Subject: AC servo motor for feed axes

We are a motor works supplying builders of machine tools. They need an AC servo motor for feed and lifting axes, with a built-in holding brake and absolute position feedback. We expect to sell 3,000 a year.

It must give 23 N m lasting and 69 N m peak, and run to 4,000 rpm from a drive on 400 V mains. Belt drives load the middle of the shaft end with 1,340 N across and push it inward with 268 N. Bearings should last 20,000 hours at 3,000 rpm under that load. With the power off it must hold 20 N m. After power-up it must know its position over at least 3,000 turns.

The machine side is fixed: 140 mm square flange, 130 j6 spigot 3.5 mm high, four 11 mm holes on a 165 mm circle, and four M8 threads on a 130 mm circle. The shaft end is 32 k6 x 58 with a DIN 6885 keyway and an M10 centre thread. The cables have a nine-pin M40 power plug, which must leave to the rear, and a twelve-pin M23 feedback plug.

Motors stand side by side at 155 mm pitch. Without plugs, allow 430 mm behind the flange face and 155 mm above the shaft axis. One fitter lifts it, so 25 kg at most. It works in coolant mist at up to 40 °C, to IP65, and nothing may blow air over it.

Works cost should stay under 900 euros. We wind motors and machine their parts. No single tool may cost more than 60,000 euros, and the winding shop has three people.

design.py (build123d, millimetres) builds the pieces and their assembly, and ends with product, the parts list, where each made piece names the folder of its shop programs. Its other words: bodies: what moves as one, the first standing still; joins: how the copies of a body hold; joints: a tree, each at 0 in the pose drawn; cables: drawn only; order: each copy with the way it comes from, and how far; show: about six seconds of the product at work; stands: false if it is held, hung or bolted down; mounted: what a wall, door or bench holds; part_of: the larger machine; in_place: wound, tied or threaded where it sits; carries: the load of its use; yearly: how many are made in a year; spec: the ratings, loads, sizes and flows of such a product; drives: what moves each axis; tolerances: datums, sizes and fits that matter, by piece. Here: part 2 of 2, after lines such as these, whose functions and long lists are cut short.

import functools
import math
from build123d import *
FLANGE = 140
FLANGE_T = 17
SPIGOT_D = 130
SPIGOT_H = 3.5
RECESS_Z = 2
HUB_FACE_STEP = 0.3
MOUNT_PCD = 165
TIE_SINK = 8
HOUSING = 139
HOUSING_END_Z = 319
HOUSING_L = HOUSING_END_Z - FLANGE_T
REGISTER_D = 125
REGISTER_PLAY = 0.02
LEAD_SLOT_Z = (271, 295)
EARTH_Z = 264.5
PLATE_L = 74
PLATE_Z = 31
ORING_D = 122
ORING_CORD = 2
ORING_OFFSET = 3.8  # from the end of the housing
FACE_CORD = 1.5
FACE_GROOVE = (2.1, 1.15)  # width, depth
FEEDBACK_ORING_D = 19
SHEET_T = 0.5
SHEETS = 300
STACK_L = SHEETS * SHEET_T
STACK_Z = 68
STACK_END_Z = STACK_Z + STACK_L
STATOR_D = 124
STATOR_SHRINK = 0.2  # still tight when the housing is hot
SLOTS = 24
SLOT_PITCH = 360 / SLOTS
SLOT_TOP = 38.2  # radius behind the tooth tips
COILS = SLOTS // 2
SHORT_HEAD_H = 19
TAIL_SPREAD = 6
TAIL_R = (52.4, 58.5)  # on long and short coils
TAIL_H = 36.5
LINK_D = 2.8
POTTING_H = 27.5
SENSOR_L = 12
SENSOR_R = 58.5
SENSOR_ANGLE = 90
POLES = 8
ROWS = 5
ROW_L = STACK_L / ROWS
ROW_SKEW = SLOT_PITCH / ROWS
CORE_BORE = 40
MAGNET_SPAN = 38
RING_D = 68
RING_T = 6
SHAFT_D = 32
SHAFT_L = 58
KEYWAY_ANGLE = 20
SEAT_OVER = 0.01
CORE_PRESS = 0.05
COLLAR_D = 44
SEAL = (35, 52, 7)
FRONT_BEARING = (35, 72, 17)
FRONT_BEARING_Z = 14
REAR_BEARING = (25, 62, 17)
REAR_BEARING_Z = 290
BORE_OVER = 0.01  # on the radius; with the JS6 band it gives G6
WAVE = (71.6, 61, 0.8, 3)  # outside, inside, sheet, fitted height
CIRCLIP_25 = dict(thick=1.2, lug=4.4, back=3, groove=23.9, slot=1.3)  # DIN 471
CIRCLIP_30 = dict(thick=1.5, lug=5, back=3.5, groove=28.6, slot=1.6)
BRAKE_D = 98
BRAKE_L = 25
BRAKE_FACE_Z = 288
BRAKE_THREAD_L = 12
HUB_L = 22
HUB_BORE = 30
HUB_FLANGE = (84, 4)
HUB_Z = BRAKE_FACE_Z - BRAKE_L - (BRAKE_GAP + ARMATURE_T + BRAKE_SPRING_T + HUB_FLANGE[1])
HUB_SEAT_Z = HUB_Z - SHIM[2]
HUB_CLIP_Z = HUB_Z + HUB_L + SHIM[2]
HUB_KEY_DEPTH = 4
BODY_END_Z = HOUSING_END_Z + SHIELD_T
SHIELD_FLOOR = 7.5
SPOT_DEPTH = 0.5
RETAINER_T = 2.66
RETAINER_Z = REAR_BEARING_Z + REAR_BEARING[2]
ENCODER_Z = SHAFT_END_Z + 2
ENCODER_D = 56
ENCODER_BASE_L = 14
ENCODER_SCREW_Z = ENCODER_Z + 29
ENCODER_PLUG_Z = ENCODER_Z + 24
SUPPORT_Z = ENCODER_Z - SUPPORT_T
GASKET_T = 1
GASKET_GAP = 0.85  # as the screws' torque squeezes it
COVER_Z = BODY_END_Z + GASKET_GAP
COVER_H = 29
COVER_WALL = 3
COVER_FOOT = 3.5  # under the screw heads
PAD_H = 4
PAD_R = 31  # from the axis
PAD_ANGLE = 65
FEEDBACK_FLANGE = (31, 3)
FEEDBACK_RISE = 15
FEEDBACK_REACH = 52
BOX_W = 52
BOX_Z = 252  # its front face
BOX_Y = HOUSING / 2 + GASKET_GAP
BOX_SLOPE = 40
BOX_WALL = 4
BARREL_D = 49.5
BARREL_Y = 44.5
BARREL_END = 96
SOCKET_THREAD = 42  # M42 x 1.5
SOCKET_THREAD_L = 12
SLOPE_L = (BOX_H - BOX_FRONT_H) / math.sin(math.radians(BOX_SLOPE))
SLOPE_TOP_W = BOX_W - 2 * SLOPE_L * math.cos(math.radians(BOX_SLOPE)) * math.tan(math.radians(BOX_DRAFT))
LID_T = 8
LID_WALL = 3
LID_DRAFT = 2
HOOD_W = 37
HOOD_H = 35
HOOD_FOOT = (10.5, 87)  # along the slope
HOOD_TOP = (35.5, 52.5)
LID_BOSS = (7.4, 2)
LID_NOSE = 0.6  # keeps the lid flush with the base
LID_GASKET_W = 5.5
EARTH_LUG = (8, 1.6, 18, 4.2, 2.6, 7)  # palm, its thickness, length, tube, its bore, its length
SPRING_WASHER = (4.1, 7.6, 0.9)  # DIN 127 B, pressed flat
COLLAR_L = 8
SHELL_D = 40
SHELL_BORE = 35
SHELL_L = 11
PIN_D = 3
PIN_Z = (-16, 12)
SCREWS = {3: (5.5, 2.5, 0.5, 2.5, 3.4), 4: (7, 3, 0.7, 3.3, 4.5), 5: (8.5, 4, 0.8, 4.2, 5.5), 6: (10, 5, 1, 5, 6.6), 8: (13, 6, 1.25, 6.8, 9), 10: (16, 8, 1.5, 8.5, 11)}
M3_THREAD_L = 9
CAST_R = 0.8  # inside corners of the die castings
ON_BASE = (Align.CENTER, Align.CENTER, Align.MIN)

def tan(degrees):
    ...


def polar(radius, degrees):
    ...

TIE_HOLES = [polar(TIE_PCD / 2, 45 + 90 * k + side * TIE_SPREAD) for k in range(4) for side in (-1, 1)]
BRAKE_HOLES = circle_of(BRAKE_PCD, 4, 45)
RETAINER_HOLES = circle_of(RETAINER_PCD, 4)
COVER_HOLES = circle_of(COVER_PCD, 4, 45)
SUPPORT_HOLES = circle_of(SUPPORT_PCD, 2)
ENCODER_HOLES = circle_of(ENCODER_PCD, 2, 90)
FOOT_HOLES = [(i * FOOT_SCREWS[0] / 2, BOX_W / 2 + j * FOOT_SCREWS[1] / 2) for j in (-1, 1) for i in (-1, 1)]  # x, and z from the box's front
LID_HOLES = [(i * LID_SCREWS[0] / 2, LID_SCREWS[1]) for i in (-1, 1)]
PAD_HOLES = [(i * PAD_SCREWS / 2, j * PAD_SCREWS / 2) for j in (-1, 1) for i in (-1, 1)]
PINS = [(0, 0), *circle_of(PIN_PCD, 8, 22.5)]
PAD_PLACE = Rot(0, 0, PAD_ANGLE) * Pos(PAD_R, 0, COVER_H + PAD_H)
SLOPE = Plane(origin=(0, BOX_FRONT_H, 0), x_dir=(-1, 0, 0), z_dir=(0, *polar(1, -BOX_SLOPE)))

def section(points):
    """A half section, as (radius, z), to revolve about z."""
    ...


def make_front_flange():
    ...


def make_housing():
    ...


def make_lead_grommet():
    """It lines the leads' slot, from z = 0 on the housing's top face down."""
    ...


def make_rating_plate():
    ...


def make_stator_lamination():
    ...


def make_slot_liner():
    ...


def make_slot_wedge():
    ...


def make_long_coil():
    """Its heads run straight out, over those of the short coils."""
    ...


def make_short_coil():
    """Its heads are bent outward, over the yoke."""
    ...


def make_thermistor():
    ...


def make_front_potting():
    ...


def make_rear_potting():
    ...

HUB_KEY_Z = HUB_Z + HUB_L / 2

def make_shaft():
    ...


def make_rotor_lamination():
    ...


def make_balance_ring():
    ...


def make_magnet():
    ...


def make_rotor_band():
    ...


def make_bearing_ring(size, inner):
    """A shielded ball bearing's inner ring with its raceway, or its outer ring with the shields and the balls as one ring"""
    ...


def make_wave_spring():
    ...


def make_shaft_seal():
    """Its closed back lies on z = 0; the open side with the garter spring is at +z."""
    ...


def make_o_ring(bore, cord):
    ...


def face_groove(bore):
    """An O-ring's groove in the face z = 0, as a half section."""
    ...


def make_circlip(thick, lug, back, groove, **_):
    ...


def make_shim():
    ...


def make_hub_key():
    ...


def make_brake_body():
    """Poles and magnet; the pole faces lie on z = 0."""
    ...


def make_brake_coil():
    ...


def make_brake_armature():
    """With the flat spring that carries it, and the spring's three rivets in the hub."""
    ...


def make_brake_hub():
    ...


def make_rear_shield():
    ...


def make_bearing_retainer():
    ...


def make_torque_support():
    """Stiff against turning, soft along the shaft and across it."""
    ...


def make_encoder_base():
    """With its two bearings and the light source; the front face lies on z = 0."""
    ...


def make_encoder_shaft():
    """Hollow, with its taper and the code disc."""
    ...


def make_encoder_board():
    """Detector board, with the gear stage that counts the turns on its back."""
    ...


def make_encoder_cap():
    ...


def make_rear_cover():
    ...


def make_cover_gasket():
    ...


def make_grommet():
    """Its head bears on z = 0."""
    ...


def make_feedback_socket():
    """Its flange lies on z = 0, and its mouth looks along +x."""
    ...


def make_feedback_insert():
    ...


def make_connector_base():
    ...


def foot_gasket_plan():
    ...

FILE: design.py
def make_foot_gasket():
    with BuildPart() as gasket:
        extrude(foot_gasket_plan(), amount=GASKET_T)
    return gasket.part


def slope_outline(inset=0):
    """The base's sloping face, which the lid and its gasket follow."""
    with BuildSketch() as outline:
        with BuildLine():
            Polyline((BOX_W / 2 - inset, inset), (SLOPE_TOP_W / 2 - inset, SLOPE_L - inset), (inset - SLOPE_TOP_W / 2, SLOPE_L - inset), (inset - BOX_W / 2, inset), close=True)
        make_face()
    return outline.sketch


def lid_gasket_plan():
    with BuildSketch() as plan:
        add(slope_outline(0.3))
        add(slope_outline(LID_GASKET_W), mode=Mode.SUBTRACT)
        with Locations(*LID_HOLES):
            Circle(SCREWS[4][4] / 2 + 3.2)
        add(slope_outline(0.3), mode=Mode.INTERSECT)
        with Locations(*[(x + math.copysign(3, x), y) for x, y in LID_HOLES]):
            SlotCenterToCenter(6, SCREWS[4][4], mode=Mode.SUBTRACT)
    return plan.sketch


def make_lid_gasket():
    with BuildPart() as gasket:
        extrude(lid_gasket_plan(), amount=GASKET_T)
    return gasket.part


def hood(inset, foot):
    """The lid's hood from z = foot, or the room in it."""
    rise, top = HOOD_H - LID_T, HOOD_H - inset
    leans = [(b - a) / rise for a, b in zip(HOOD_FOOT, HOOD_TOP)]
    with BuildPart() as part:
        for z in (foot, top):
            front, back = (y + lean * (z - LID_T) + way * inset * math.hypot(1, lean) for y, lean, way in zip(HOOD_FOOT, leans, (1, -1)))
            with BuildSketch(Plane.XY.offset(z)):
                with Locations((0, (front + back) / 2)):
                    Rectangle(HOOD_W - 2 * inset - 2 * (z - LID_T) * tan(LID_DRAFT), back - front)
        loft(ruled=True)
        fillet([e for e in part.edges() if e.center().Z > foot + 0.1], 1.5)
    return part.part


def lid_outside():
    with BuildPart() as outside:
        extrude(slope_outline(), amount=LID_T, taper=LID_DRAFT, dir=(0, 0, 1))
        # The rim's ends stand upright and lie level on the motor.
        with BuildSketch(Plane.YZ.offset(-BOX_W)):
            with BuildLine():
                Polyline((LID_NOSE, 0), (SLOPE_L + 1, 0), (SLOPE_L + 1, LID_T - 6 * tan(BOX_SLOPE)), (SLOPE_L - 5, LID_T), (LID_NOSE + (LID_T - 1) * tan(BOX_SLOPE), LID_T),
                         (LID_NOSE + 0.1, 1), close=True)
            make_face()
        extrude(amount=2 * BOX_W, mode=Mode.INTERSECT)
        add(hood(0, LID_T - 1))
        fillet([face for face in outside.faces().filter_by(Plane.XY) if face.inner_wires()][0].inner_wires()[0].edges(), CAST_R)
        with Locations(*[(x, y, LID_T) for x, y in LID_HOLES]):
            Cone(LID_BOSS[0] / 2, LID_BOSS[0] / 2 - 0.15, LID_BOSS[1], align=ON_BASE)
        # A scallop over each screw
        with Locations(*[(x, y, LID_T + LID_BOSS[1]) for x, y in LID_HOLES]):
            Cone(4.2, 5.2, HOOD_H - LID_T, align=ON_BASE, mode=Mode.SUBTRACT)
    return outside.part


def lid_room():
    depth = LID_T - LID_WALL - 0.5
    with BuildPart() as room:
        with BuildSketch() as plan:
            with Locations((0, (SLOPE_L + 3) / 2)):
                Rectangle(BOX_W - 9, SLOPE_L - 13)
            with Locations(*[(x + math.copysign(3, x), y) for x, y in LID_HOLES]):
                SlotCenterToCenter(6, 11, mode=Mode.SUBTRACT)
            fillet([v for v in plan.vertices() if abs(v.X) > BOX_W / 2 - 4.6], 2)
        extrude(amount=depth, taper=5)
        fillet(room.edges().group_by(Axis.Z)[-1], CAST_R)
        add(hood(LID_WALL, depth - 0.5))
    return room.part


def make_connector_lid():
    with BuildPart() as lid:
        add(lid_outside())
        add(lid_room(), mode=Mode.SUBTRACT)
        with Locations(*LID_HOLES):
            Cylinder(SCREWS[4][4] / 2, LID_T + LID_BOSS[1], align=ON_BASE, mode=Mode.SUBTRACT)
    return lid.part


def make_socket_collar():
    """It screws into the barrel, and bears on z = 0."""
    r, thread = BARREL_D / 2, SOCKET_THREAD / 2
    with BuildPart() as collar:
        revolve(section([(SHELL_BORE / 2, 2 - SOCKET_THREAD_L), (thread, 2 - SOCKET_THREAD_L), (thread, 0), (r - 0.6, 0), (r - 0.6, 0.8), (r, 1.2), (r, COLLAR_L - 1), (r - 1, COLLAR_L),
                         (SHELL_D / 2, COLLAR_L), (SHELL_D / 2, 2), (SHELL_BORE / 2, 2)]), Axis.Z)
        revolve(face_groove(SOCKET_THREAD), Axis.Z, mode=Mode.SUBTRACT)
    return collar.part


def make_socket_shell():
    end = COLLAR_L + SHELL_L
    with BuildPart() as shell:
        revolve(section([(SHELL_BORE / 2, 2), (SHELL_D / 2, 2), (SHELL_D / 2, end - 1), (SHELL_D / 2 - 1, end), (SHELL_BORE / 2, end)]), Axis.Z)
        with Locations((0, SHELL_BORE / 2, 4)):
            Box(3, 3, end - 6, align=ON_BASE)  # the key for the plug
    return shell.part


def make_socket_insert():
    with BuildPart() as insert:
        with BuildSketch(Plane.XY.offset(2 - SOCKET_THREAD_L)):
            Circle(SHELL_BORE / 2)
            with Locations(*PINS):
                Circle(PIN_D / 2, mode=Mode.SUBTRACT)
        extrude(amount=SOCKET_THREAD_L + 2)
    return insert.part


def make_socket_pin():
    with BuildPart() as pin:
        with Locations((0, 0, PIN_Z[0])):
            Cylinder(PIN_D / 2, PIN_Z[1] - PIN_Z[0], align=ON_BASE)
        fillet(pin.edges().sort_by(Axis.Z)[-1], 1.2)
    return pin.part


def make_earth_lug():
    palm, thick, length, tube, bore, barrel = EARTH_LUG
    end = length - palm / 2
    with BuildPart() as lug:
        with BuildSketch():
            Circle(palm / 2)
            with Locations((palm / 4, 0)):
                Rectangle(palm / 2 + 0.2, palm)
            Circle(4.3 / 2, mode=Mode.SUBTRACT)
        extrude(amount=thick)
        with BuildSketch(Plane.YZ.offset(palm / 2)):
            with Locations((0, thick / 2)):
                RectangleRounded(palm, thick, 0.2 * thick)
        with BuildSketch(Plane.YZ.offset(end - barrel)):
            with Locations((0, tube / 2)):
                RectangleRounded(tube, tube, tube / 2 - 0.02)
        loft()
        with BuildSketch(Plane.YZ.offset(end - barrel)):
            with Locations((0, tube / 2)):
                Circle(tube / 2)
        extrude(amount=barrel)
        with BuildSketch(Plane.YZ.offset(end)):
            with Locations((0, tube / 2)):
                Circle(bore / 2)
        extrude(amount=-barrel, mode=Mode.SUBTRACT)
    return lug.part


def make_spring_washer():
    bore, outside, thick = SPRING_WASHER
    with BuildPart() as washer:
        Cylinder(outside / 2, thick, align=ON_BASE)
        Hole(bore / 2)
        with Locations(Location((0, outside / 2, thick / 2), (0, 30, 0))):
            Box(0.3, outside, 4 * thick, mode=Mode.SUBTRACT)
    return washer.part


@functools.cache
def make_cap_screw(size, length):
    head, key, pitch = SCREWS[size][:3]
    with BuildPart() as screw:
        revolve(section([(0, -length), (size / 2 - 0.6 * pitch, -length), (size / 2, 0.6 * pitch - length), (size / 2, 0), (head / 2, 0), (head / 2, 0.9 * size),
                         (head / 2 - 0.1 * size, size), (0, size)]), Axis.Z)
        with BuildSketch(Plane.XY.offset(size)):
            RegularPolygon(key / 2, 6, major_radius=False)
        extrude(amount=-0.55 * size, mode=Mode.SUBTRACT)
    return screw.part


# Places in the product
MOTOR = Location(Plane(origin=(0, 0, FLANGE / 2), x_dir=(-1, 0, 0), z_dir=(0, 1, 0)))
ROTOR = MOTOR * Rot(0, 0, KEYWAY_ANGLE)
STACK = MOTOR * Pos(0, 0, STACK_Z + STACK_L / 2)
BOX = MOTOR * Pos(0, BOX_Y, BOX_Z)
LID = BOX * Location(SLOPE) * Pos(0, 0, GASKET_GAP)
SOCKET = BOX * Pos(0, BARREL_Y, BARREL_END)
FEEDBACK = MOTOR * Pos(0, 0, COVER_Z) * PAD_PLACE
UPRIGHT = Rot(-90, 0, 0)
FLIP = Rot(180, 0, 0)
EARTH = MOTOR * Location(Plane(origin=(0, HOUSING / 2, EARTH_Z), x_dir=(0, 0, 1), z_dir=(0, 1, 0)))
SLOT_ANGLES = [SLOT_PITCH * (k + 0.5) for k in range(SLOTS)]
SQUEEZE = (GASKET_T - GASKET_GAP) / 2


def at(z):
    return MOTOR * Pos(0, 0, z)


def turning(z):
    return ROTOR * Pos(0, 0, z)


if __name__ == "__main__":
    stator_sheet, rotor_sheet, liner, wedge, magnet = make_stator_lamination(), make_rotor_lamination(), make_slot_liner(), make_slot_wedge(), make_magnet()
    balance_ring, o_ring, pin = make_balance_ring(), make_o_ring(ORING_D, ORING_CORD), make_socket_pin()
    assembly = Compound(children=[
        at(FLANGE_T) * make_housing(),  # Housing-1
        MOTOR * make_front_flange(),  # Front flange-1
        at(HOUSING_END_Z) * make_rear_shield(),  # Rear shield-1
        at(COVER_Z) * make_rear_cover(),  # Rear cover-1
        at(BODY_END_Z - SQUEEZE) * make_cover_gasket(),  # Cover gasket-1
        MOTOR * Location(Plane(origin=(-HOUSING / 2, 0, PLATE_Z + PLATE_L / 2), x_dir=(0, 0, 1), z_dir=(-1, 0, 0))) * make_rating_plate(),  # Rating plate-1
        *[at(z) * o_ring for z in (FLANGE_T + ORING_OFFSET, HOUSING_END_Z - ORING_OFFSET)],  # O-ring
        at(RECESS_Z + HUB_FACE_STEP + SEAL[2]) * FLIP * make_shaft_seal(),  # Shaft seal-1
        *[at(STACK_Z + k * SHEET_T) * stator_sheet for k in range(SHEETS)],  # Stator lamination
        *[STACK * Rot(0, 0, a) * liner for a in SLOT_ANGLES],  # Slot liner
        *[STACK * Rot(0, 0, a) * Pos(SLOT_TOP, 0, 0) * Rot(0, 90, 0) * wedge for a in SLOT_ANGLES],  # Slot wedge
        *[STACK * Rot(0, 0, 360 * k / COILS) * make_long_coil() for k in range(0, COILS, 2)],  # Long coil
        *[STACK * Rot(0, 0, 360 * k / COILS) * make_short_coil() for k in range(1, COILS, 2)],  # Short coil
        MOTOR * Pos(*polar(SENSOR_R, SENSOR_ANGLE), STACK_END_Z + SHORT_HEAD_H + 0.2) * make_thermistor(),  # Thermistor-1
        STACK * make_front_potting(),  # Front potting-1
        STACK * make_rear_potting(),  # Rear potting-1
        ROTOR * make_shaft(),  # Shaft-1
        *[turning(z) * balance_ring for z in (STACK_Z - RING_T, STACK_END_Z)],  # Balance ring
        *[turning(STACK_Z + k * SHEET_T) * rotor_sheet for k in range(SHEETS)],  # Rotor lamination
        *[turning(STACK_Z + row * ROW_L) * Rot(0, 0, 360 * k / POLES + row * ROW_SKEW) * magnet for row in range(ROWS) for k in range(POLES)],  # Magnet
        turning(STACK_Z) * make_rotor_band(),  # Rotor band-1
        turning(FRONT_BEARING_Z) * make_bearing_ring(FRONT_BEARING, True),  # Front bearing inner ring-1
        at(FRONT_BEARING_Z) * make_bearing_ring(FRONT_BEARING, False),  # Front bearing outer ring-1
        at(FRONT_BEARING_Z - WAVE[3]) * make_wave_spring(),  # Wave spring-1
        turning(REAR_BEARING_Z) * make_bearing_ring(REAR_BEARING, True),  # Rear bearing inner ring-1
        at(REAR_BEARING_Z) * make_bearing_ring(REAR_BEARING, False),  # Rear bearing outer ring-1
        turning(RETAINER_Z) * make_circlip(**CIRCLIP_25),  # Bearing circlip-1
        at(RETAINER_Z) * make_bearing_retainer(),  # Bearing retainer-1
        ROTOR * Location(Plane(origin=(0, HUB_BORE / 2 - HUB_KEY_DEPTH, HUB_KEY_Z), x_dir=(0, 0, 1), z_dir=(0, 1, 0))) * make_hub_key(),  # Hub key-1
        *[turning(z) * make_shim() for z in (HUB_SEAT_Z, HUB_Z + HUB_L)],  # Brake shim
        turning(HUB_Z) * make_brake_hub(),  # Brake hub-1
        turning(HUB_Z + HUB_FLANGE[1]) * make_brake_armature(),  # Brake armature-1
        at(BRAKE_FACE_Z - BRAKE_L) * make_brake_body(),  # Brake body-1
        at(BRAKE_FACE_Z - BRAKE_L) * make_brake_coil(),  # Brake coil-1
        turning(HUB_CLIP_Z) * make_circlip(**CIRCLIP_30),  # Hub circlip-1
        at(SUPPORT_Z) * make_torque_support(),  # Torque support-1
        at(ENCODER_Z) * make_encoder_base(),  # Encoder base-1
        turning(ENCODER_Z) * make_encoder_shaft(),  # Encoder shaft-1
        at(ENCODER_Z + ENCODER_BASE_L + 3) * make_encoder_board(),  # Encoder board-1
        at(ENCODER_Z) * make_encoder_cap(),  # Encoder cap-1
        FEEDBACK * Pos(0, 0, -COVER_WALL) * make_grommet(),  # Cable grommet-1
        FEEDBACK * Pos(0, 0, FACE_GROOVE[1] / 2) * make_o_ring(FEEDBACK_ORING_D, FACE_CORD),  # Feedback socket O-ring-1
        FEEDBACK * make_feedback_socket(),  # Feedback socket-1
        FEEDBACK * Pos(FEEDBACK_REACH - 18, 0, FEEDBACK_RISE) * Rot(0, 90, 0) * make_feedback_insert(),  # Feedback socket insert-1
        BOX * make_connector_base(),  # Connector base-1
        BOX * Pos(0, SQUEEZE, 0) * Rot(90, 0, 0) * make_foot_gasket(),  # Foot gasket-1
        LID * Pos(0, 0, SQUEEZE - GASKET_T) * make_lid_gasket(),  # Lid gasket-1
        LID * make_connector_lid(),  # Connector lid-1
        SOCKET * Pos(0, 0, FACE_GROOVE[1] / 2) * make_o_ring(SOCKET_THREAD, FACE_CORD),  # Power socket O-ring-1
        SOCKET * make_socket_collar(),  # Power socket collar-1
        SOCKET * make_socket_shell(),  # Power socket shell-1
        SOCKET * make_socket_insert(),  # Power socket insert-1
        *[SOCKET * Pos(x, y, 0) * pin for x, y in PINS],  # Power socket pin
        MOTOR * Pos(0, HOUSING / 2, sum(LEAD_SLOT_Z) / 2) * UPRIGHT * make_lead_grommet(),  # Lead grommet-1
        EARTH * make_earth_lug(),  # Earth lug-1
        EARTH * Pos(0, 0, EARTH_LUG[1]) * make_spring_washer(),  # Earth spring washer-1
        EARTH * Pos(0, 0, EARTH_LUG[1] + SPRING_WASHER[2]) * make_cap_screw(4, 8),  # Earth screw-1
        *[MOTOR * Pos(x, y, TIE_SINK) * FLIP * make_cap_screw(6, 20) for x, y in TIE_HOLES],  # Flange screw, thread lock
        *[MOTOR * Pos(x, y, BODY_END_Z) * make_cap_screw(6, 20) for x, y in TIE_HOLES],  # Shield screw, thread lock
        *[MOTOR * Pos(x, y, BRAKE_FACE_Z + SHIELD_FLOOR - SPOT_DEPTH) * make_cap_screw(4, 16) for x, y in BRAKE_HOLES],  # Brake screw, thread lock
        *[MOTOR * Pos(x, y, RETAINER_Z + RETAINER_T) * make_cap_screw(3, 8) for x, y in RETAINER_HOLES],  # Retainer screw, thread lock
        *[MOTOR * Pos(x, y, ENCODER_Z) * make_cap_screw(3, 8) for x, y in SUPPORT_HOLES],  # Support screw, thread lock
        *[MOTOR * Pos(x, y, SUPPORT_Z) * FLIP * make_cap_screw(3, 8) for x, y in ENCODER_HOLES],  # Encoder screw, thread lock
        turning(ENCODER_SCREW_Z) * make_cap_screw(5, 50),  # Taper screw, thread lock-1
        *[MOTOR * Pos(x, y, COVER_Z + COVER_FOOT) * make_cap_screw(4, 12) for x, y in COVER_HOLES],  # Cover screw, thread lock
        *[FEEDBACK * Pos(x, y, FEEDBACK_FLANGE[1]) * make_cap_screw(3, 8) for x, y in PAD_HOLES],  # Socket screw, thread lock
        *[BOX * Pos(x, BOX_WALL, z) * UPRIGHT * make_cap_screw(4, 12) for x, z in FOOT_HOLES],  # Foot screw, thread lock
        *[LID * Pos(x, y, LID_T + LID_BOSS[1]) * make_cap_screw(4, 20) for x, y in LID_HOLES],  # Lid screw, thread lock
    ])


def copies(piece, count):
    return [f"{piece}-{k + 1}" for k in range(count)]


def spot(place, *point):
    return [round(v, 3) for v in (place * Pos(*point)).position]


def way(place, *direction):
    return [round(v, 4) for v in ((place * Pos(*direction)).position - place.position).normalized()]


def made(folder, material, finish, **more):
    return {"folder": folder, "material": material, "finish": finish, **more}


def bought(name, material, finish, grams, **more):
    return {"bought": name, "material": material, "finish": finish, "grams": grams, **more}


def screw(size, length):
    return {"bought": f"ISO4762 M{size}x{length}", "finish": "blackened steel"}


def sealing_ring(bore, cord):
    return {"bought": f"ORING {bore}x{cord}", "material": "rubber FKM", "finish": "black rubber"}


def tapped(size, points, start, end):
    return [{"male": False, "d": size, "pitch": SCREWS[size][2], "from": [x, y, start], "to": [x, y, end]} for x, y in points]


def held(face, *rounds):
    """Datum face and round fits as (diameter, z, band); the first fit is datum B, and the others run true to it."""
    fits = [{"at": [d / 2, 0, z], "size": band, "ra": 0.8, **({"position": 0.04} if k else {})} for k, (d, z, band) in enumerate(rounds)]
    return {"general": "ISO 2768-mK", "datums": [face, fits[0]["at"]], "features": fits}


def put(names, direction, travel):
    return {"put": [names] if isinstance(names, str) else names, "from": direction, "travel": travel}


def run(diameter, finish, *points):
    """A lead through (point, direction) pairs in the motor's frame."""
    return {"d": diameter, "finish": finish, "through": [["stator", spot(MOTOR, *p), way(MOTOR, *d)] for p, d in points]}


def tail(coil, side):
    """Radius and angle of a coil's start (side -1) or end (side 1)."""
    return TAIL_R[coil % 2], 360 * coil / COILS + side * TAIL_SPREAD


def link(first, second, level):
    """A sleeved link between two coil tails, on the ring between long and short coils' tails."""
    (r0, a0), (r1, a1), lane, z = first, second, sum(TAIL_R) / 2, STACK_END_Z + POTTING_H + (LINK_D + 0.1) * (level + 0.5)
    a1 = a0 + (a1 - a0) % 360
    steps = max(round((a1 - a0 - 20) / 20), 1)
    places = [(r0, a0), *[(lane, a0 + 10 + (a1 - a0 - 20) * k / steps) for k in range(steps + 1)], (r1, a1)]
    return run(LINK_D, LEAD_COLOURS[level], *[((*polar(r, a), z), (*polar(1, a + 90), 0)) for r, a in places])


def from_tail(coil):
    return (*polar(*tail(coil, -1)), TAIL_TIP), BACK


def to_socket(start, lane, pin, diameter, finish, rises=False):
    """A lead up through the housing's slot at lane = (x, y, z), to a pin of the power socket; it bends up into the lane unless it rises there."""
    (x, y, z), (px, py), bend = lane, PINS[pin], max(3.2 * diameter, 6)
    top, end = BOX_Y + BARREL_Y + py, BOX_Z + BARREL_END + PIN_Z[0]
    entry = [((x, y, z), UP)] if rises else [((x, y, z - bend), BACK), ((x, y + bend, z), UP)]
    return run(diameter, finish, *start, *entry, ((x, top - 14, z), UP), ((x, top, z + 14), BACK), ((px, top, end), BACK))


PHASE_D = 3.4
BACK, UP = (0, 0, 1), (0, 1, 0)
FRONT_WAY, REAR_WAY, TOP_WAY = [0, -1, 0], [0, 1, 0], [0, 0, 1]
LEAD_COLOURS = ("black silicone", "brown silicone", "grey silicone")
TAIL_TIP = STACK_END_Z + TAIL_H
PAINT = "#2b2b2d paint"
BRAKE = "permanent-magnet holding brake 22 N m, 24 V 18 W, bore 30"
ENCODER = "optical multiturn absolute encoder, 512 sine periods, 4096 turns, 7 to 12 V 60 mA, taper 1:10"
POWER_SOCKET = "power socket M40, 9 pins, 630 V 40 A, IP67"
FEEDBACK_SOCKET = "angled signal socket M23, 12 pins, 160 V 7 A, IP67"
WIRE = "enamelled copper winding wire 1.0 mm, class H, 14 turns of 4 strands"
RESIN = "heat-conducting epoxy potting resin, class H"
STATOR_SHEETS, ROTOR_SHEETS, MAGNETS = copies("Stator lamination", SHEETS), copies("Rotor lamination", SHEETS), copies("Magnet", ROWS * POLES)
LINERS, WEDGES, LONG_COILS, SHORT_COILS = copies("Slot liner", SLOTS), copies("Slot wedge", SLOTS), copies("Long coil", COILS // 2), copies("Short coil", COILS // 2)
BRAKE_PARTS = ["Brake hub-1", "Brake armature-1", "Brake body-1", "Brake coil-1"]
ENCODER_PARTS = ["Encoder base-1", "Encoder shaft-1", "Encoder board-1", "Encoder cap-1"]
SOCKET_PARTS = ["Power socket collar-1", "Power socket shell-1", "Power socket insert-1", *copies("Power socket pin", len(PINS))]
SHEETS_A_ROW = SHEETS // ROWS

product = {
    "name": "AC servo motor, 140 mm flange, 23 N m",
    "yearly": 3000,
    "part_of": "machine tool",
    "stands": False,
    "mounted": ["Front flange-1"],
    "pieces": {
        "Housing": made("housing", "aluminium 6063-T6", PAINT),
        "Front flange": made("front_flange", "aluminium A356", "aluminium"),  # bare on its face, painted black on its rim
        "Rear shield": made("rear_shield", "aluminium A356", PAINT),
        "Rear cover": made("rear_cover", "aluminium A380", PAINT),
        "Connector base": made("connector_base", "aluminium A380", PAINT),
        "Connector lid": made("connector_lid", "aluminium A380", PAINT),
        "Shaft": made("shaft", "steel C45", "steel"),
        "Stator lamination": made("stator_lamination", "electrical steel M400-50A", "steel"),
        "Rotor lamination": made("rotor_lamination", "electrical steel M400-50A", "steel"),
        "Balance ring": made("balance_ring", "stainless steel 303", "stainless steel"),
        "Slot liner": made("slot_liner", "PPSU", "white plastic"),
        "Slot wedge": made("slot_wedge", "PPSU", "white plastic"),
        "Bearing retainer": made("bearing_retainer", "mild steel S235", "zinc steel"),
        "Torque support": made("torque_support", "stainless spring steel 301", "stainless steel", flexible=True),
        "Cover gasket": made("cover_gasket", "rubber FKM", "black rubber"),
        "Foot gasket": made("foot_gasket", "rubber FKM", "black rubber"),
        "Lid gasket": made("lid_gasket", "rubber FKM", "black rubber"),
        "Rating plate": made("rating_plate", "aluminium 1050-H14", "#55565a paint"),
        "Long coil": bought(WIRE, "copper", "copper", 185),
        "Short coil": bought(WIRE + ", short heads", "copper", "copper", 192),
        "Front potting": bought(RESIN, "epoxy resin", "#b9873f plastic", 195),
        "Rear potting": bought(RESIN + ", lead end", "epoxy resin", "#b9873f plastic", 210),
        "Thermistor": bought("winding thermistor NTC 10k, sleeved", "ceramic in a PTFE sleeve", "blue plastic", 0.3),
        "Magnet": bought("arc magnet NdFeB N38SH, R36 x 3.5 x 30, nickel plated", "neodymium-iron-boron", "nickel", 17.5),
        "Rotor band": bought("glass banding tape 0.3, epoxy impregnated", "glass fibre", "#d8cf9a plastic", 20),
        "Front bearing inner ring": bought("ball bearing 6207-2Z C3, 35 x 72 x 17, hot grease", "bearing steel 100Cr6", "steel", 85),
        "Front bearing outer ring": bought("ball bearing 6207-2Z C3, 35 x 72 x 17, hot grease", "bearing steel 100Cr6", "steel", 205),
        "Rear bearing inner ring": bought("ball bearing 6305-2Z C3, 25 x 62 x 17, hot grease", "bearing steel 100Cr6", "steel", 65),
        "Rear bearing outer ring": bought("ball bearing 6305-2Z C3, 25 x 62 x 17, hot grease", "bearing steel 100Cr6", "steel", 165),
        "Wave spring": bought("wave spring washer for bearing 6207, 71.6 x 61 x 0.8, free height 6, 150 N", "spring steel", "bright steel", 7),
        "Bearing circlip": bought("shaft circlip DIN 471 25 x 1.2, groove 23.9 x 1.3", "spring steel", "blackened spring steel", 1.8),
        "Hub circlip": bought("shaft circlip DIN 471 30 x 1.5, groove 28.6 x 1.6", "spring steel", "blackened spring steel", 3.3),
        "Brake shim": bought("shim ring 30 x 42 x 1, steel, DIN 988", "steel", "bright steel", 5.3),
        "Hub key": bought("parallel key DIN6885 A 8 x 7 x 20, steel C45", "steel C45", "bright steel", 8),
        "Shaft seal": bought("rotary shaft seal 35 x 52 x 7, type A, fkm", "rubber FKM", "#3d2220 rubber", 18),
        "O-ring": sealing_ring(ORING_D, ORING_CORD),
        "Feedback socket O-ring": sealing_ring(FEEDBACK_ORING_D, FACE_CORD),
        "Power socket O-ring": sealing_ring(SOCKET_THREAD, FACE_CORD),
        "Brake body": bought(BRAKE, "soft steel and magnets", "zinc steel", 640, threads=tapped(4, BRAKE_HOLES, BRAKE_L, BRAKE_L - BRAKE_THREAD_L)),
        "Brake coil": bought(BRAKE, "copper, potted", "copper", 110),
        "Brake armature": bought(BRAKE, "soft steel", "nitrided grey steel", 260),
        "Brake hub": bought(BRAKE, "aluminium", "aluminium", 90),
        "Encoder base": bought(ENCODER, "aluminium", "aluminium", 120, threads=tapped(3, ENCODER_HOLES, 0, M3_THREAD_L)),
        "Encoder shaft": bought(ENCODER, "stainless steel", "stainless steel", 35),
        "Encoder board": bought(ENCODER, "glass-epoxy board", "green plastic", 25),
        "Encoder cap": bought(ENCODER, "steel", "nickel", 50),
        "Cable grommet": bought("push-in grommet for a 16 mm hole", "silicone", "black rubber", 1.2),
        "Lead grommet": bought("oval push-in grommet for a 17 x 24 slot", "silicone", "black rubber", 0.8),
        "Feedback socket": bought(FEEDBACK_SOCKET, "zinc", "nickel", 85),
        "Feedback socket insert": bought(FEEDBACK_SOCKET, "PBT with gold-plated pins", "black plastic", 6),
        "Power socket collar": bought(POWER_SOCKET, "aluminium", "#38383a paint", 28, threads=[{"male": True, "d": SOCKET_THREAD, "pitch": 1.5, "from": [0, 0, 0], "to": [0, 0, 2 - SOCKET_THREAD_L]}]),
        "Power socket shell": bought(POWER_SOCKET, "brass", "nickel", 42),
        "Power socket insert": bought(POWER_SOCKET, "PBT-GF30 V0", "black plastic", 18),
        "Power socket pin": bought(POWER_SOCKET, "brass", "silver", 1.7),
        "Earth lug": bought("bare ring terminal 2.5 mm2, M4", "copper, tinned", "tin", 1.2),
        "Earth spring washer": bought("spring lock washer M4, DIN 127 B, 4.1 x 7.6 x 0.9", "zinc steel", "zinc steel", 0.2),
        "Earth screw": screw(4, 8),
        "Flange screw, thread lock": screw(6, 20),
        "Shield screw, thread lock": screw(6, 20),
        "Brake screw, thread lock": screw(4, 16),
        "Retainer screw, thread lock": screw(3, 8),
        "Support screw, thread lock": screw(3, 8),
        "Encoder screw, thread lock": screw(3, 8),
        "Taper screw, thread lock": screw(5, 50),
        "Cover screw, thread lock": screw(4, 12),
        "Socket screw, thread lock": screw(3, 8),
        "Foot screw, thread lock": screw(4, 12),
        "Lid screw, thread lock": screw(4, 20),
    },
    "bodies": {
        "stator": ["Housing-1"],
        "rotor": ["Shaft-1", *copies("Balance ring", 2), *ROTOR_SHEETS, *MAGNETS, "Rotor band-1", "Front bearing inner ring-1", "Rear bearing inner ring-1", "Bearing circlip-1",
                  "Hub key-1", *copies("Brake shim", 2), "Brake hub-1", "Brake armature-1", "Hub circlip-1", "Encoder shaft-1", "Taper screw, thread lock-1"],
    },
    "joins": [
        *[[sheet, "Housing-1", "press"] for sheet in STATOR_SHEETS],  # bonded into one stack with baking varnish, then shrunk in
        *[[sheet, "Shaft-1", "press"] for sheet in (*ROTOR_SHEETS, *copies("Balance ring", 2))],  # put on hot; the sheets are bonded too, and keyed
        # Each magnet is glued to all the sheets under it, and the band to all magnets
        *[[magnet, ROTOR_SHEETS[k // POLES * SHEETS_A_ROW + SHEETS_A_ROW // 2], "glue"] for k, magnet in enumerate(MAGNETS)],
        ["Rotor band-1", "Magnet-1", "glue"],
        # One fill of resin bonds both ends of the coils, the liners and the wedges
        *[[part, "Rear potting-1", "glue"] for part in (*LONG_COILS, *SHORT_COILS, "Thermistor-1")],
        ["Front potting-1", "Housing-1", "glue"],
        ["Rear potting-1", "Housing-1", "glue"],
        ["Front bearing inner ring-1", "Shaft-1", "press"],
        ["Rear bearing inner ring-1", "Shaft-1", "press"],
        ["Shaft seal-1", "Front flange-1", "press"],
        ["Bearing circlip-1", "Shaft-1", "snap"],
        ["Hub circlip-1", "Shaft-1", "snap"],
        ["Taper screw, thread lock-1", "Shaft-1", "glue"],  # thread lock; the other locked screws have it too
        # Inserts and contacts latch inside the bought sockets
        ["Power socket shell-1", "Power socket collar-1", "press"],
        ["Power socket insert-1", "Power socket collar-1", "press"],
        *[[pin, "Power socket insert-1", "press"] for pin in copies("Power socket pin", len(PINS))],
        ["Feedback socket insert-1", "Feedback socket-1", "press"],
        ["Cable grommet-1", "Rear cover-1", "press"],
        ["Lead grommet-1", "Housing-1", "press"],
        ["Rating plate-1", "Housing-1", "glue"],
    ],
    "joints": [{"name": "shaft", "type": "hinge", "on": "stator", "moves": "rotor", "at": spot(MOTOR, 0, 0, 0), "axis": REAR_WAY}],
    "drives": [{"joint": "shaft", "by": ["Long coil-1", "Rotor band-1"], "rated": 23, "peak": 69, "speed": 4000 * 6, "brake": True}],
    # Rails, all from the drive in its cabinet:
    #   U, V, W: 400 V three-phase, 19 A lasting, 65 A peak, 1.2 N m an ampere; power socket, 2.5 mm2 leads, four coils a phase in star.
    #   Earth: the power socket's middle pin, 2.5 mm2, to its own screw in the housing, on a spot that is masked against the paint.
    #   Brake: 24 V 0.75 A from the drive's brake output, which has the varistor and which the stop circuit cuts; power socket, 0.75 mm2.
    #   Thermistor: the drive's temperature input, which trips at 155 C; power socket, 0.25 mm2.
    #   Encoder: 8 V 60 mA, sine, cosine and data; feedback socket, one screened cable.
    "cables": [
        *[link(tail(k, 1), tail((k + 3) % COILS, -1), (k - 2) % 3) for k in range(2, COILS - 1)],
        link(tail(11, 1), tail(0, 1), 0),
        link(tail(0, 1), tail(1, 1), 1),  # the star point
        to_socket([from_tail(2), ((*polar(55, 68), TAIL_TIP + 13), (-0.7, 0.4, 0.6))], (5.5, 53.5, 287.5), 8, PHASE_D, LEAD_COLOURS[0]),  # U
        to_socket([from_tail(3)], (5.5, 58.3, 283), 1, PHASE_D, LEAD_COLOURS[1]),  # V
        to_socket([from_tail(4)], (-5.5, 55, 287.5), 5, PHASE_D, LEAD_COLOURS[2]),  # W
        to_socket([], (0, HOUSING / 2 + EARTH_LUG[3] / 2, EARTH_Z + EARTH_LUG[2] - EARTH_LUG[0] / 2 + 3.2 * PHASE_D), 0, PHASE_D, "green-yellow silicone"),  # earth
        *[to_socket([], (x, BRAKE_D / 2, 281), pin, 1.6, finish, rises=True) for x, pin, finish in ((-2.7, 6, "red silicone"), (2.7, 7, "blue silicone"))],  # brake
        *[to_socket([((x / 4, SENSOR_R, STACK_END_Z + SHORT_HEAD_H + SENSOR_L), BACK)], (x, 58.5, 279.5), pin, 1.1, "white silicone") for x, pin in ((-2.7, 3), (2.7, 2))],  # thermistor
        run(4, "grey plastic", *[((*polar(ENCODER_D / 2 + 4, PAD_ANGLE - a), ENCODER_PLUG_Z), (*polar(1, PAD_ANGLE - a + 90), 0)) for a in (171, 135, 99, 63, 25)],
            ((*polar(PAD_R, PAD_ANGLE), ENCODER_PLUG_Z + 14), BACK), ((*polar(PAD_R, PAD_ANGLE), COVER_Z + COVER_H + PAD_H + FEEDBACK_RISE), BACK)),  # encoder
    ],
    "order": [
        {"group": "wound stator", "steps": [
            {"put": STATOR_SHEETS[:1]},
            *[put(sheet, REAR_WAY, 2) for sheet in STATOR_SHEETS[1:]],
            put(LINERS, REAR_WAY, STACK_L + 10),
            {"put": SHORT_COILS, "in_place": "wound"},  # wound on a former and drawn in through the slot mouths
            {"put": LONG_COILS, "in_place": "wound"},
            put(WEDGES, REAR_WAY, STACK_L + 40),
            put("Thermistor-1", REAR_WAY, 20),
        ]},
        {"group": "rotor core", "steps": [{"put": ROTOR_SHEETS[:1]}, *[put(sheet, REAR_WAY, 2) for sheet in ROTOR_SHEETS[1:]]]},
        {"group": "rotor", "steps": [
            {"put": ["Shaft-1"]},
            put("Balance ring-1", REAR_WAY, 260),
            put("@rotor core", REAR_WAY, 255),
            *[put(magnet, way(ROTOR, *polar(1, 360 * k / POLES + k // POLES * ROW_SKEW + MAGNET_SPAN / 2), 0), 10) for k, magnet in enumerate(MAGNETS)],
            put("Balance ring-2", REAR_WAY, 100),
            {"put": ["Rotor band-1"], "in_place": "wound"},
            put(["Front bearing inner ring-1", "Front bearing outer ring-1"], FRONT_WAY, 95),
            put("Brake shim-1", REAR_WAY, 65),  # the pair is picked from the measured shaft, shield and brake
            put("Hub key-1", way(ROTOR, *UP), 10),
            put(BRAKE_PARTS, REAR_WAY, 65),
            put("Brake shim-2", REAR_WAY, 45),
            put("Hub circlip-1", REAR_WAY, 40),
            {"group": "shield", "steps": [{"put": ["Rear shield-1"]}, put("O-ring-2", FRONT_WAY, 35)]},
            put("@shield", REAR_WAY, 30),
            put(copies("Brake screw, thread lock", 4), REAR_WAY, 50),
            put(["Rear bearing inner ring-1", "Rear bearing outer ring-1"], REAR_WAY, 40),
            put("Bearing circlip-1", REAR_WAY, 25),
            put("Bearing retainer-1", REAR_WAY, 25),
            put(copies("Retainer screw, thread lock", 4), REAR_WAY, 30),
        ]},
        {"group": "flange", "steps": [{"put": ["Front flange-1"]}, put("O-ring-1", REAR_WAY, 15), put("Wave spring-1", REAR_WAY, 25)]},
        {"group": "encoder", "steps": [{"put": ENCODER_PARTS}, put("Torque support-1", FRONT_WAY, 15), put(copies("Encoder screw, thread lock", 2), FRONT_WAY, 20)]},
        {"group": "cover", "steps": [{"put": ["Rear cover-1"]}, put("Cable grommet-1", FRONT_WAY, 40), put("Feedback socket O-ring-1", REAR_WAY, 5),
                                     put(["Feedback socket-1", "Feedback socket insert-1"], REAR_WAY, 10), put(copies("Socket screw, thread lock", 4), REAR_WAY, 35)]},
        {"put": ["Housing-1"]},
        put("@wound stator", REAR_WAY, 290),  # into the housing at 150 C
        {"put": ["Front potting-1", "Rear potting-1"], "in_place": "poured"},
        put("Lead grommet-1", TOP_WAY, 12),
        put("@rotor", REAR_WAY, 385),  # on a guide, against the magnets' pull; the brake's leads are drawn up through the slot
        put(copies("Shield screw, thread lock", 8), REAR_WAY, 25),
        put("@flange", FRONT_WAY, 95),
        put(copies("Flange screw, thread lock", 8), FRONT_WAY, 35),
        put("Shaft seal-1", FRONT_WAY, 70),
        put("Foot gasket-1", TOP_WAY, 10),
        put("Connector base-1", TOP_WAY, 10),
        put(copies("Foot screw, thread lock", 4), TOP_WAY, 80),
        put("Earth lug-1", TOP_WAY, 75),
        put("Earth spring washer-1", TOP_WAY, 75),
        put("Earth screw-1", TOP_WAY, 80),
        {"group": "power socket", "steps": [{"put": SOCKET_PARTS}, put("Power socket O-ring-1", FRONT_WAY, 20)]},
        put("@power socket", REAR_WAY, 25),
        put("Lid gasket-1", way(LID, *BACK), 10),
        put("Connector lid-1", way(LID, *BACK), 10),
        put(copies("Lid screw, thread lock", 2), way(LID, *BACK), 50),
        put("@encoder", REAR_WAY, 30),

        put("Taper screw, thread lock-1", REAR_WAY, 60),
        put(copies("Support screw, thread lock", 2), REAR_WAY, 45),
        put("Cover gasket-1", REAR_WAY, 30),
        put("@cover", REAR_WAY, 40),
        put(copies("Cover screw, thread lock", 4), REAR_WAY, 40),
        put("Rating plate-1", [1, 0, 0], 10),
    ],
    "show": [{"move": {"shaft": 90}, "seconds": 1}, {"move": {"shaft": -90}, "seconds": 1}, {"move": {"shaft": 990}, "seconds": 3, "steady": True}, {"move": {"shaft": 1080}, "seconds": 1}],
    "tolerances": {
        "Housing": held([0, HOUSING / 2 - 3, 0], (REGISTER_D, 5, "H7"), (REGISTER_D, HOUSING_L - 5, "H7"), (STATOR_D, STACK_Z + STACK_L / 2, "JS7")),
        "Stator lamination": {"general": "DIN 6930-m", "features": [{"at": [(STATOR_D + STATOR_SHRINK) / 2, 0, SHEET_T / 2], "size": [-0.04, 0.07]}]},  # the rim grows as the die wears
        "Balance ring": held([0, RING_D / 2 - 4, 0], (CORE_BORE, RING_T / 2, "JS6")),
        "Front flange": held([0, HOUSING / 2 - 3, FLANGE_T], (REGISTER_D - REGISTER_PLAY, FLANGE_T + 1, "js6"), (FRONT_BEARING[1] + 2 * BORE_OVER, FRONT_BEARING_Z + 8, "JS6"),
                             (SPIGOT_D, -SPIGOT_H / 2, [-0.011, 0.014]), (SEAL[1], RECESS_Z + 4, "H8")),  # the spigot is j6
        "Rear shield": held([0, HOUSING / 2 - 3, 0], (REGISTER_D - REGISTER_PLAY, -1, "js6"), (REAR_BEARING[1] + 2 * BORE_OVER, REAR_BEARING_Z + 8 - HOUSING_END_Z, "JS6")),
        "Shaft": held([0, COLLAR_D / 2 - 2, FRONT_BEARING_Z + FRONT_BEARING[2]], (FRONT_BEARING[0] + SEAT_OVER, FRONT_BEARING_Z + 8, "js5"),
                      (REAR_BEARING[0] + SEAT_OVER, REAR_BEARING_Z + 8, "js5"), (SHAFT_D + SEAT_OVER, -SHAFT_L / 2, "js6"), (CORE_BORE + CORE_PRESS, STACK_Z + STACK_L / 2, "js6")),
    },
    "carries": [{"on": ["Shaft-1"], "newtons": 1340}],
    "spec": {"grams": 22500, "ip": 65, "volts": 400, "rpm": 4000, "mates": [["Front flange-1", f"PCD {MOUNT_PCD}"], ["Shaft-1", "M10"]],
             "loads": [{"on": "Shaft-1", "newtons": 1340, "way": [0, 0, -1], "at": spot(MOTOR, 0, 0, -SHAFT_L / 2)}, {"on": "Shaft-1", "newtons": 268, "way": REAR_WAY, "at": spot(MOTOR, 0, 0, -SHAFT_L)},
                       {"joint": "shaft", "newton_metres": 69}]},
}
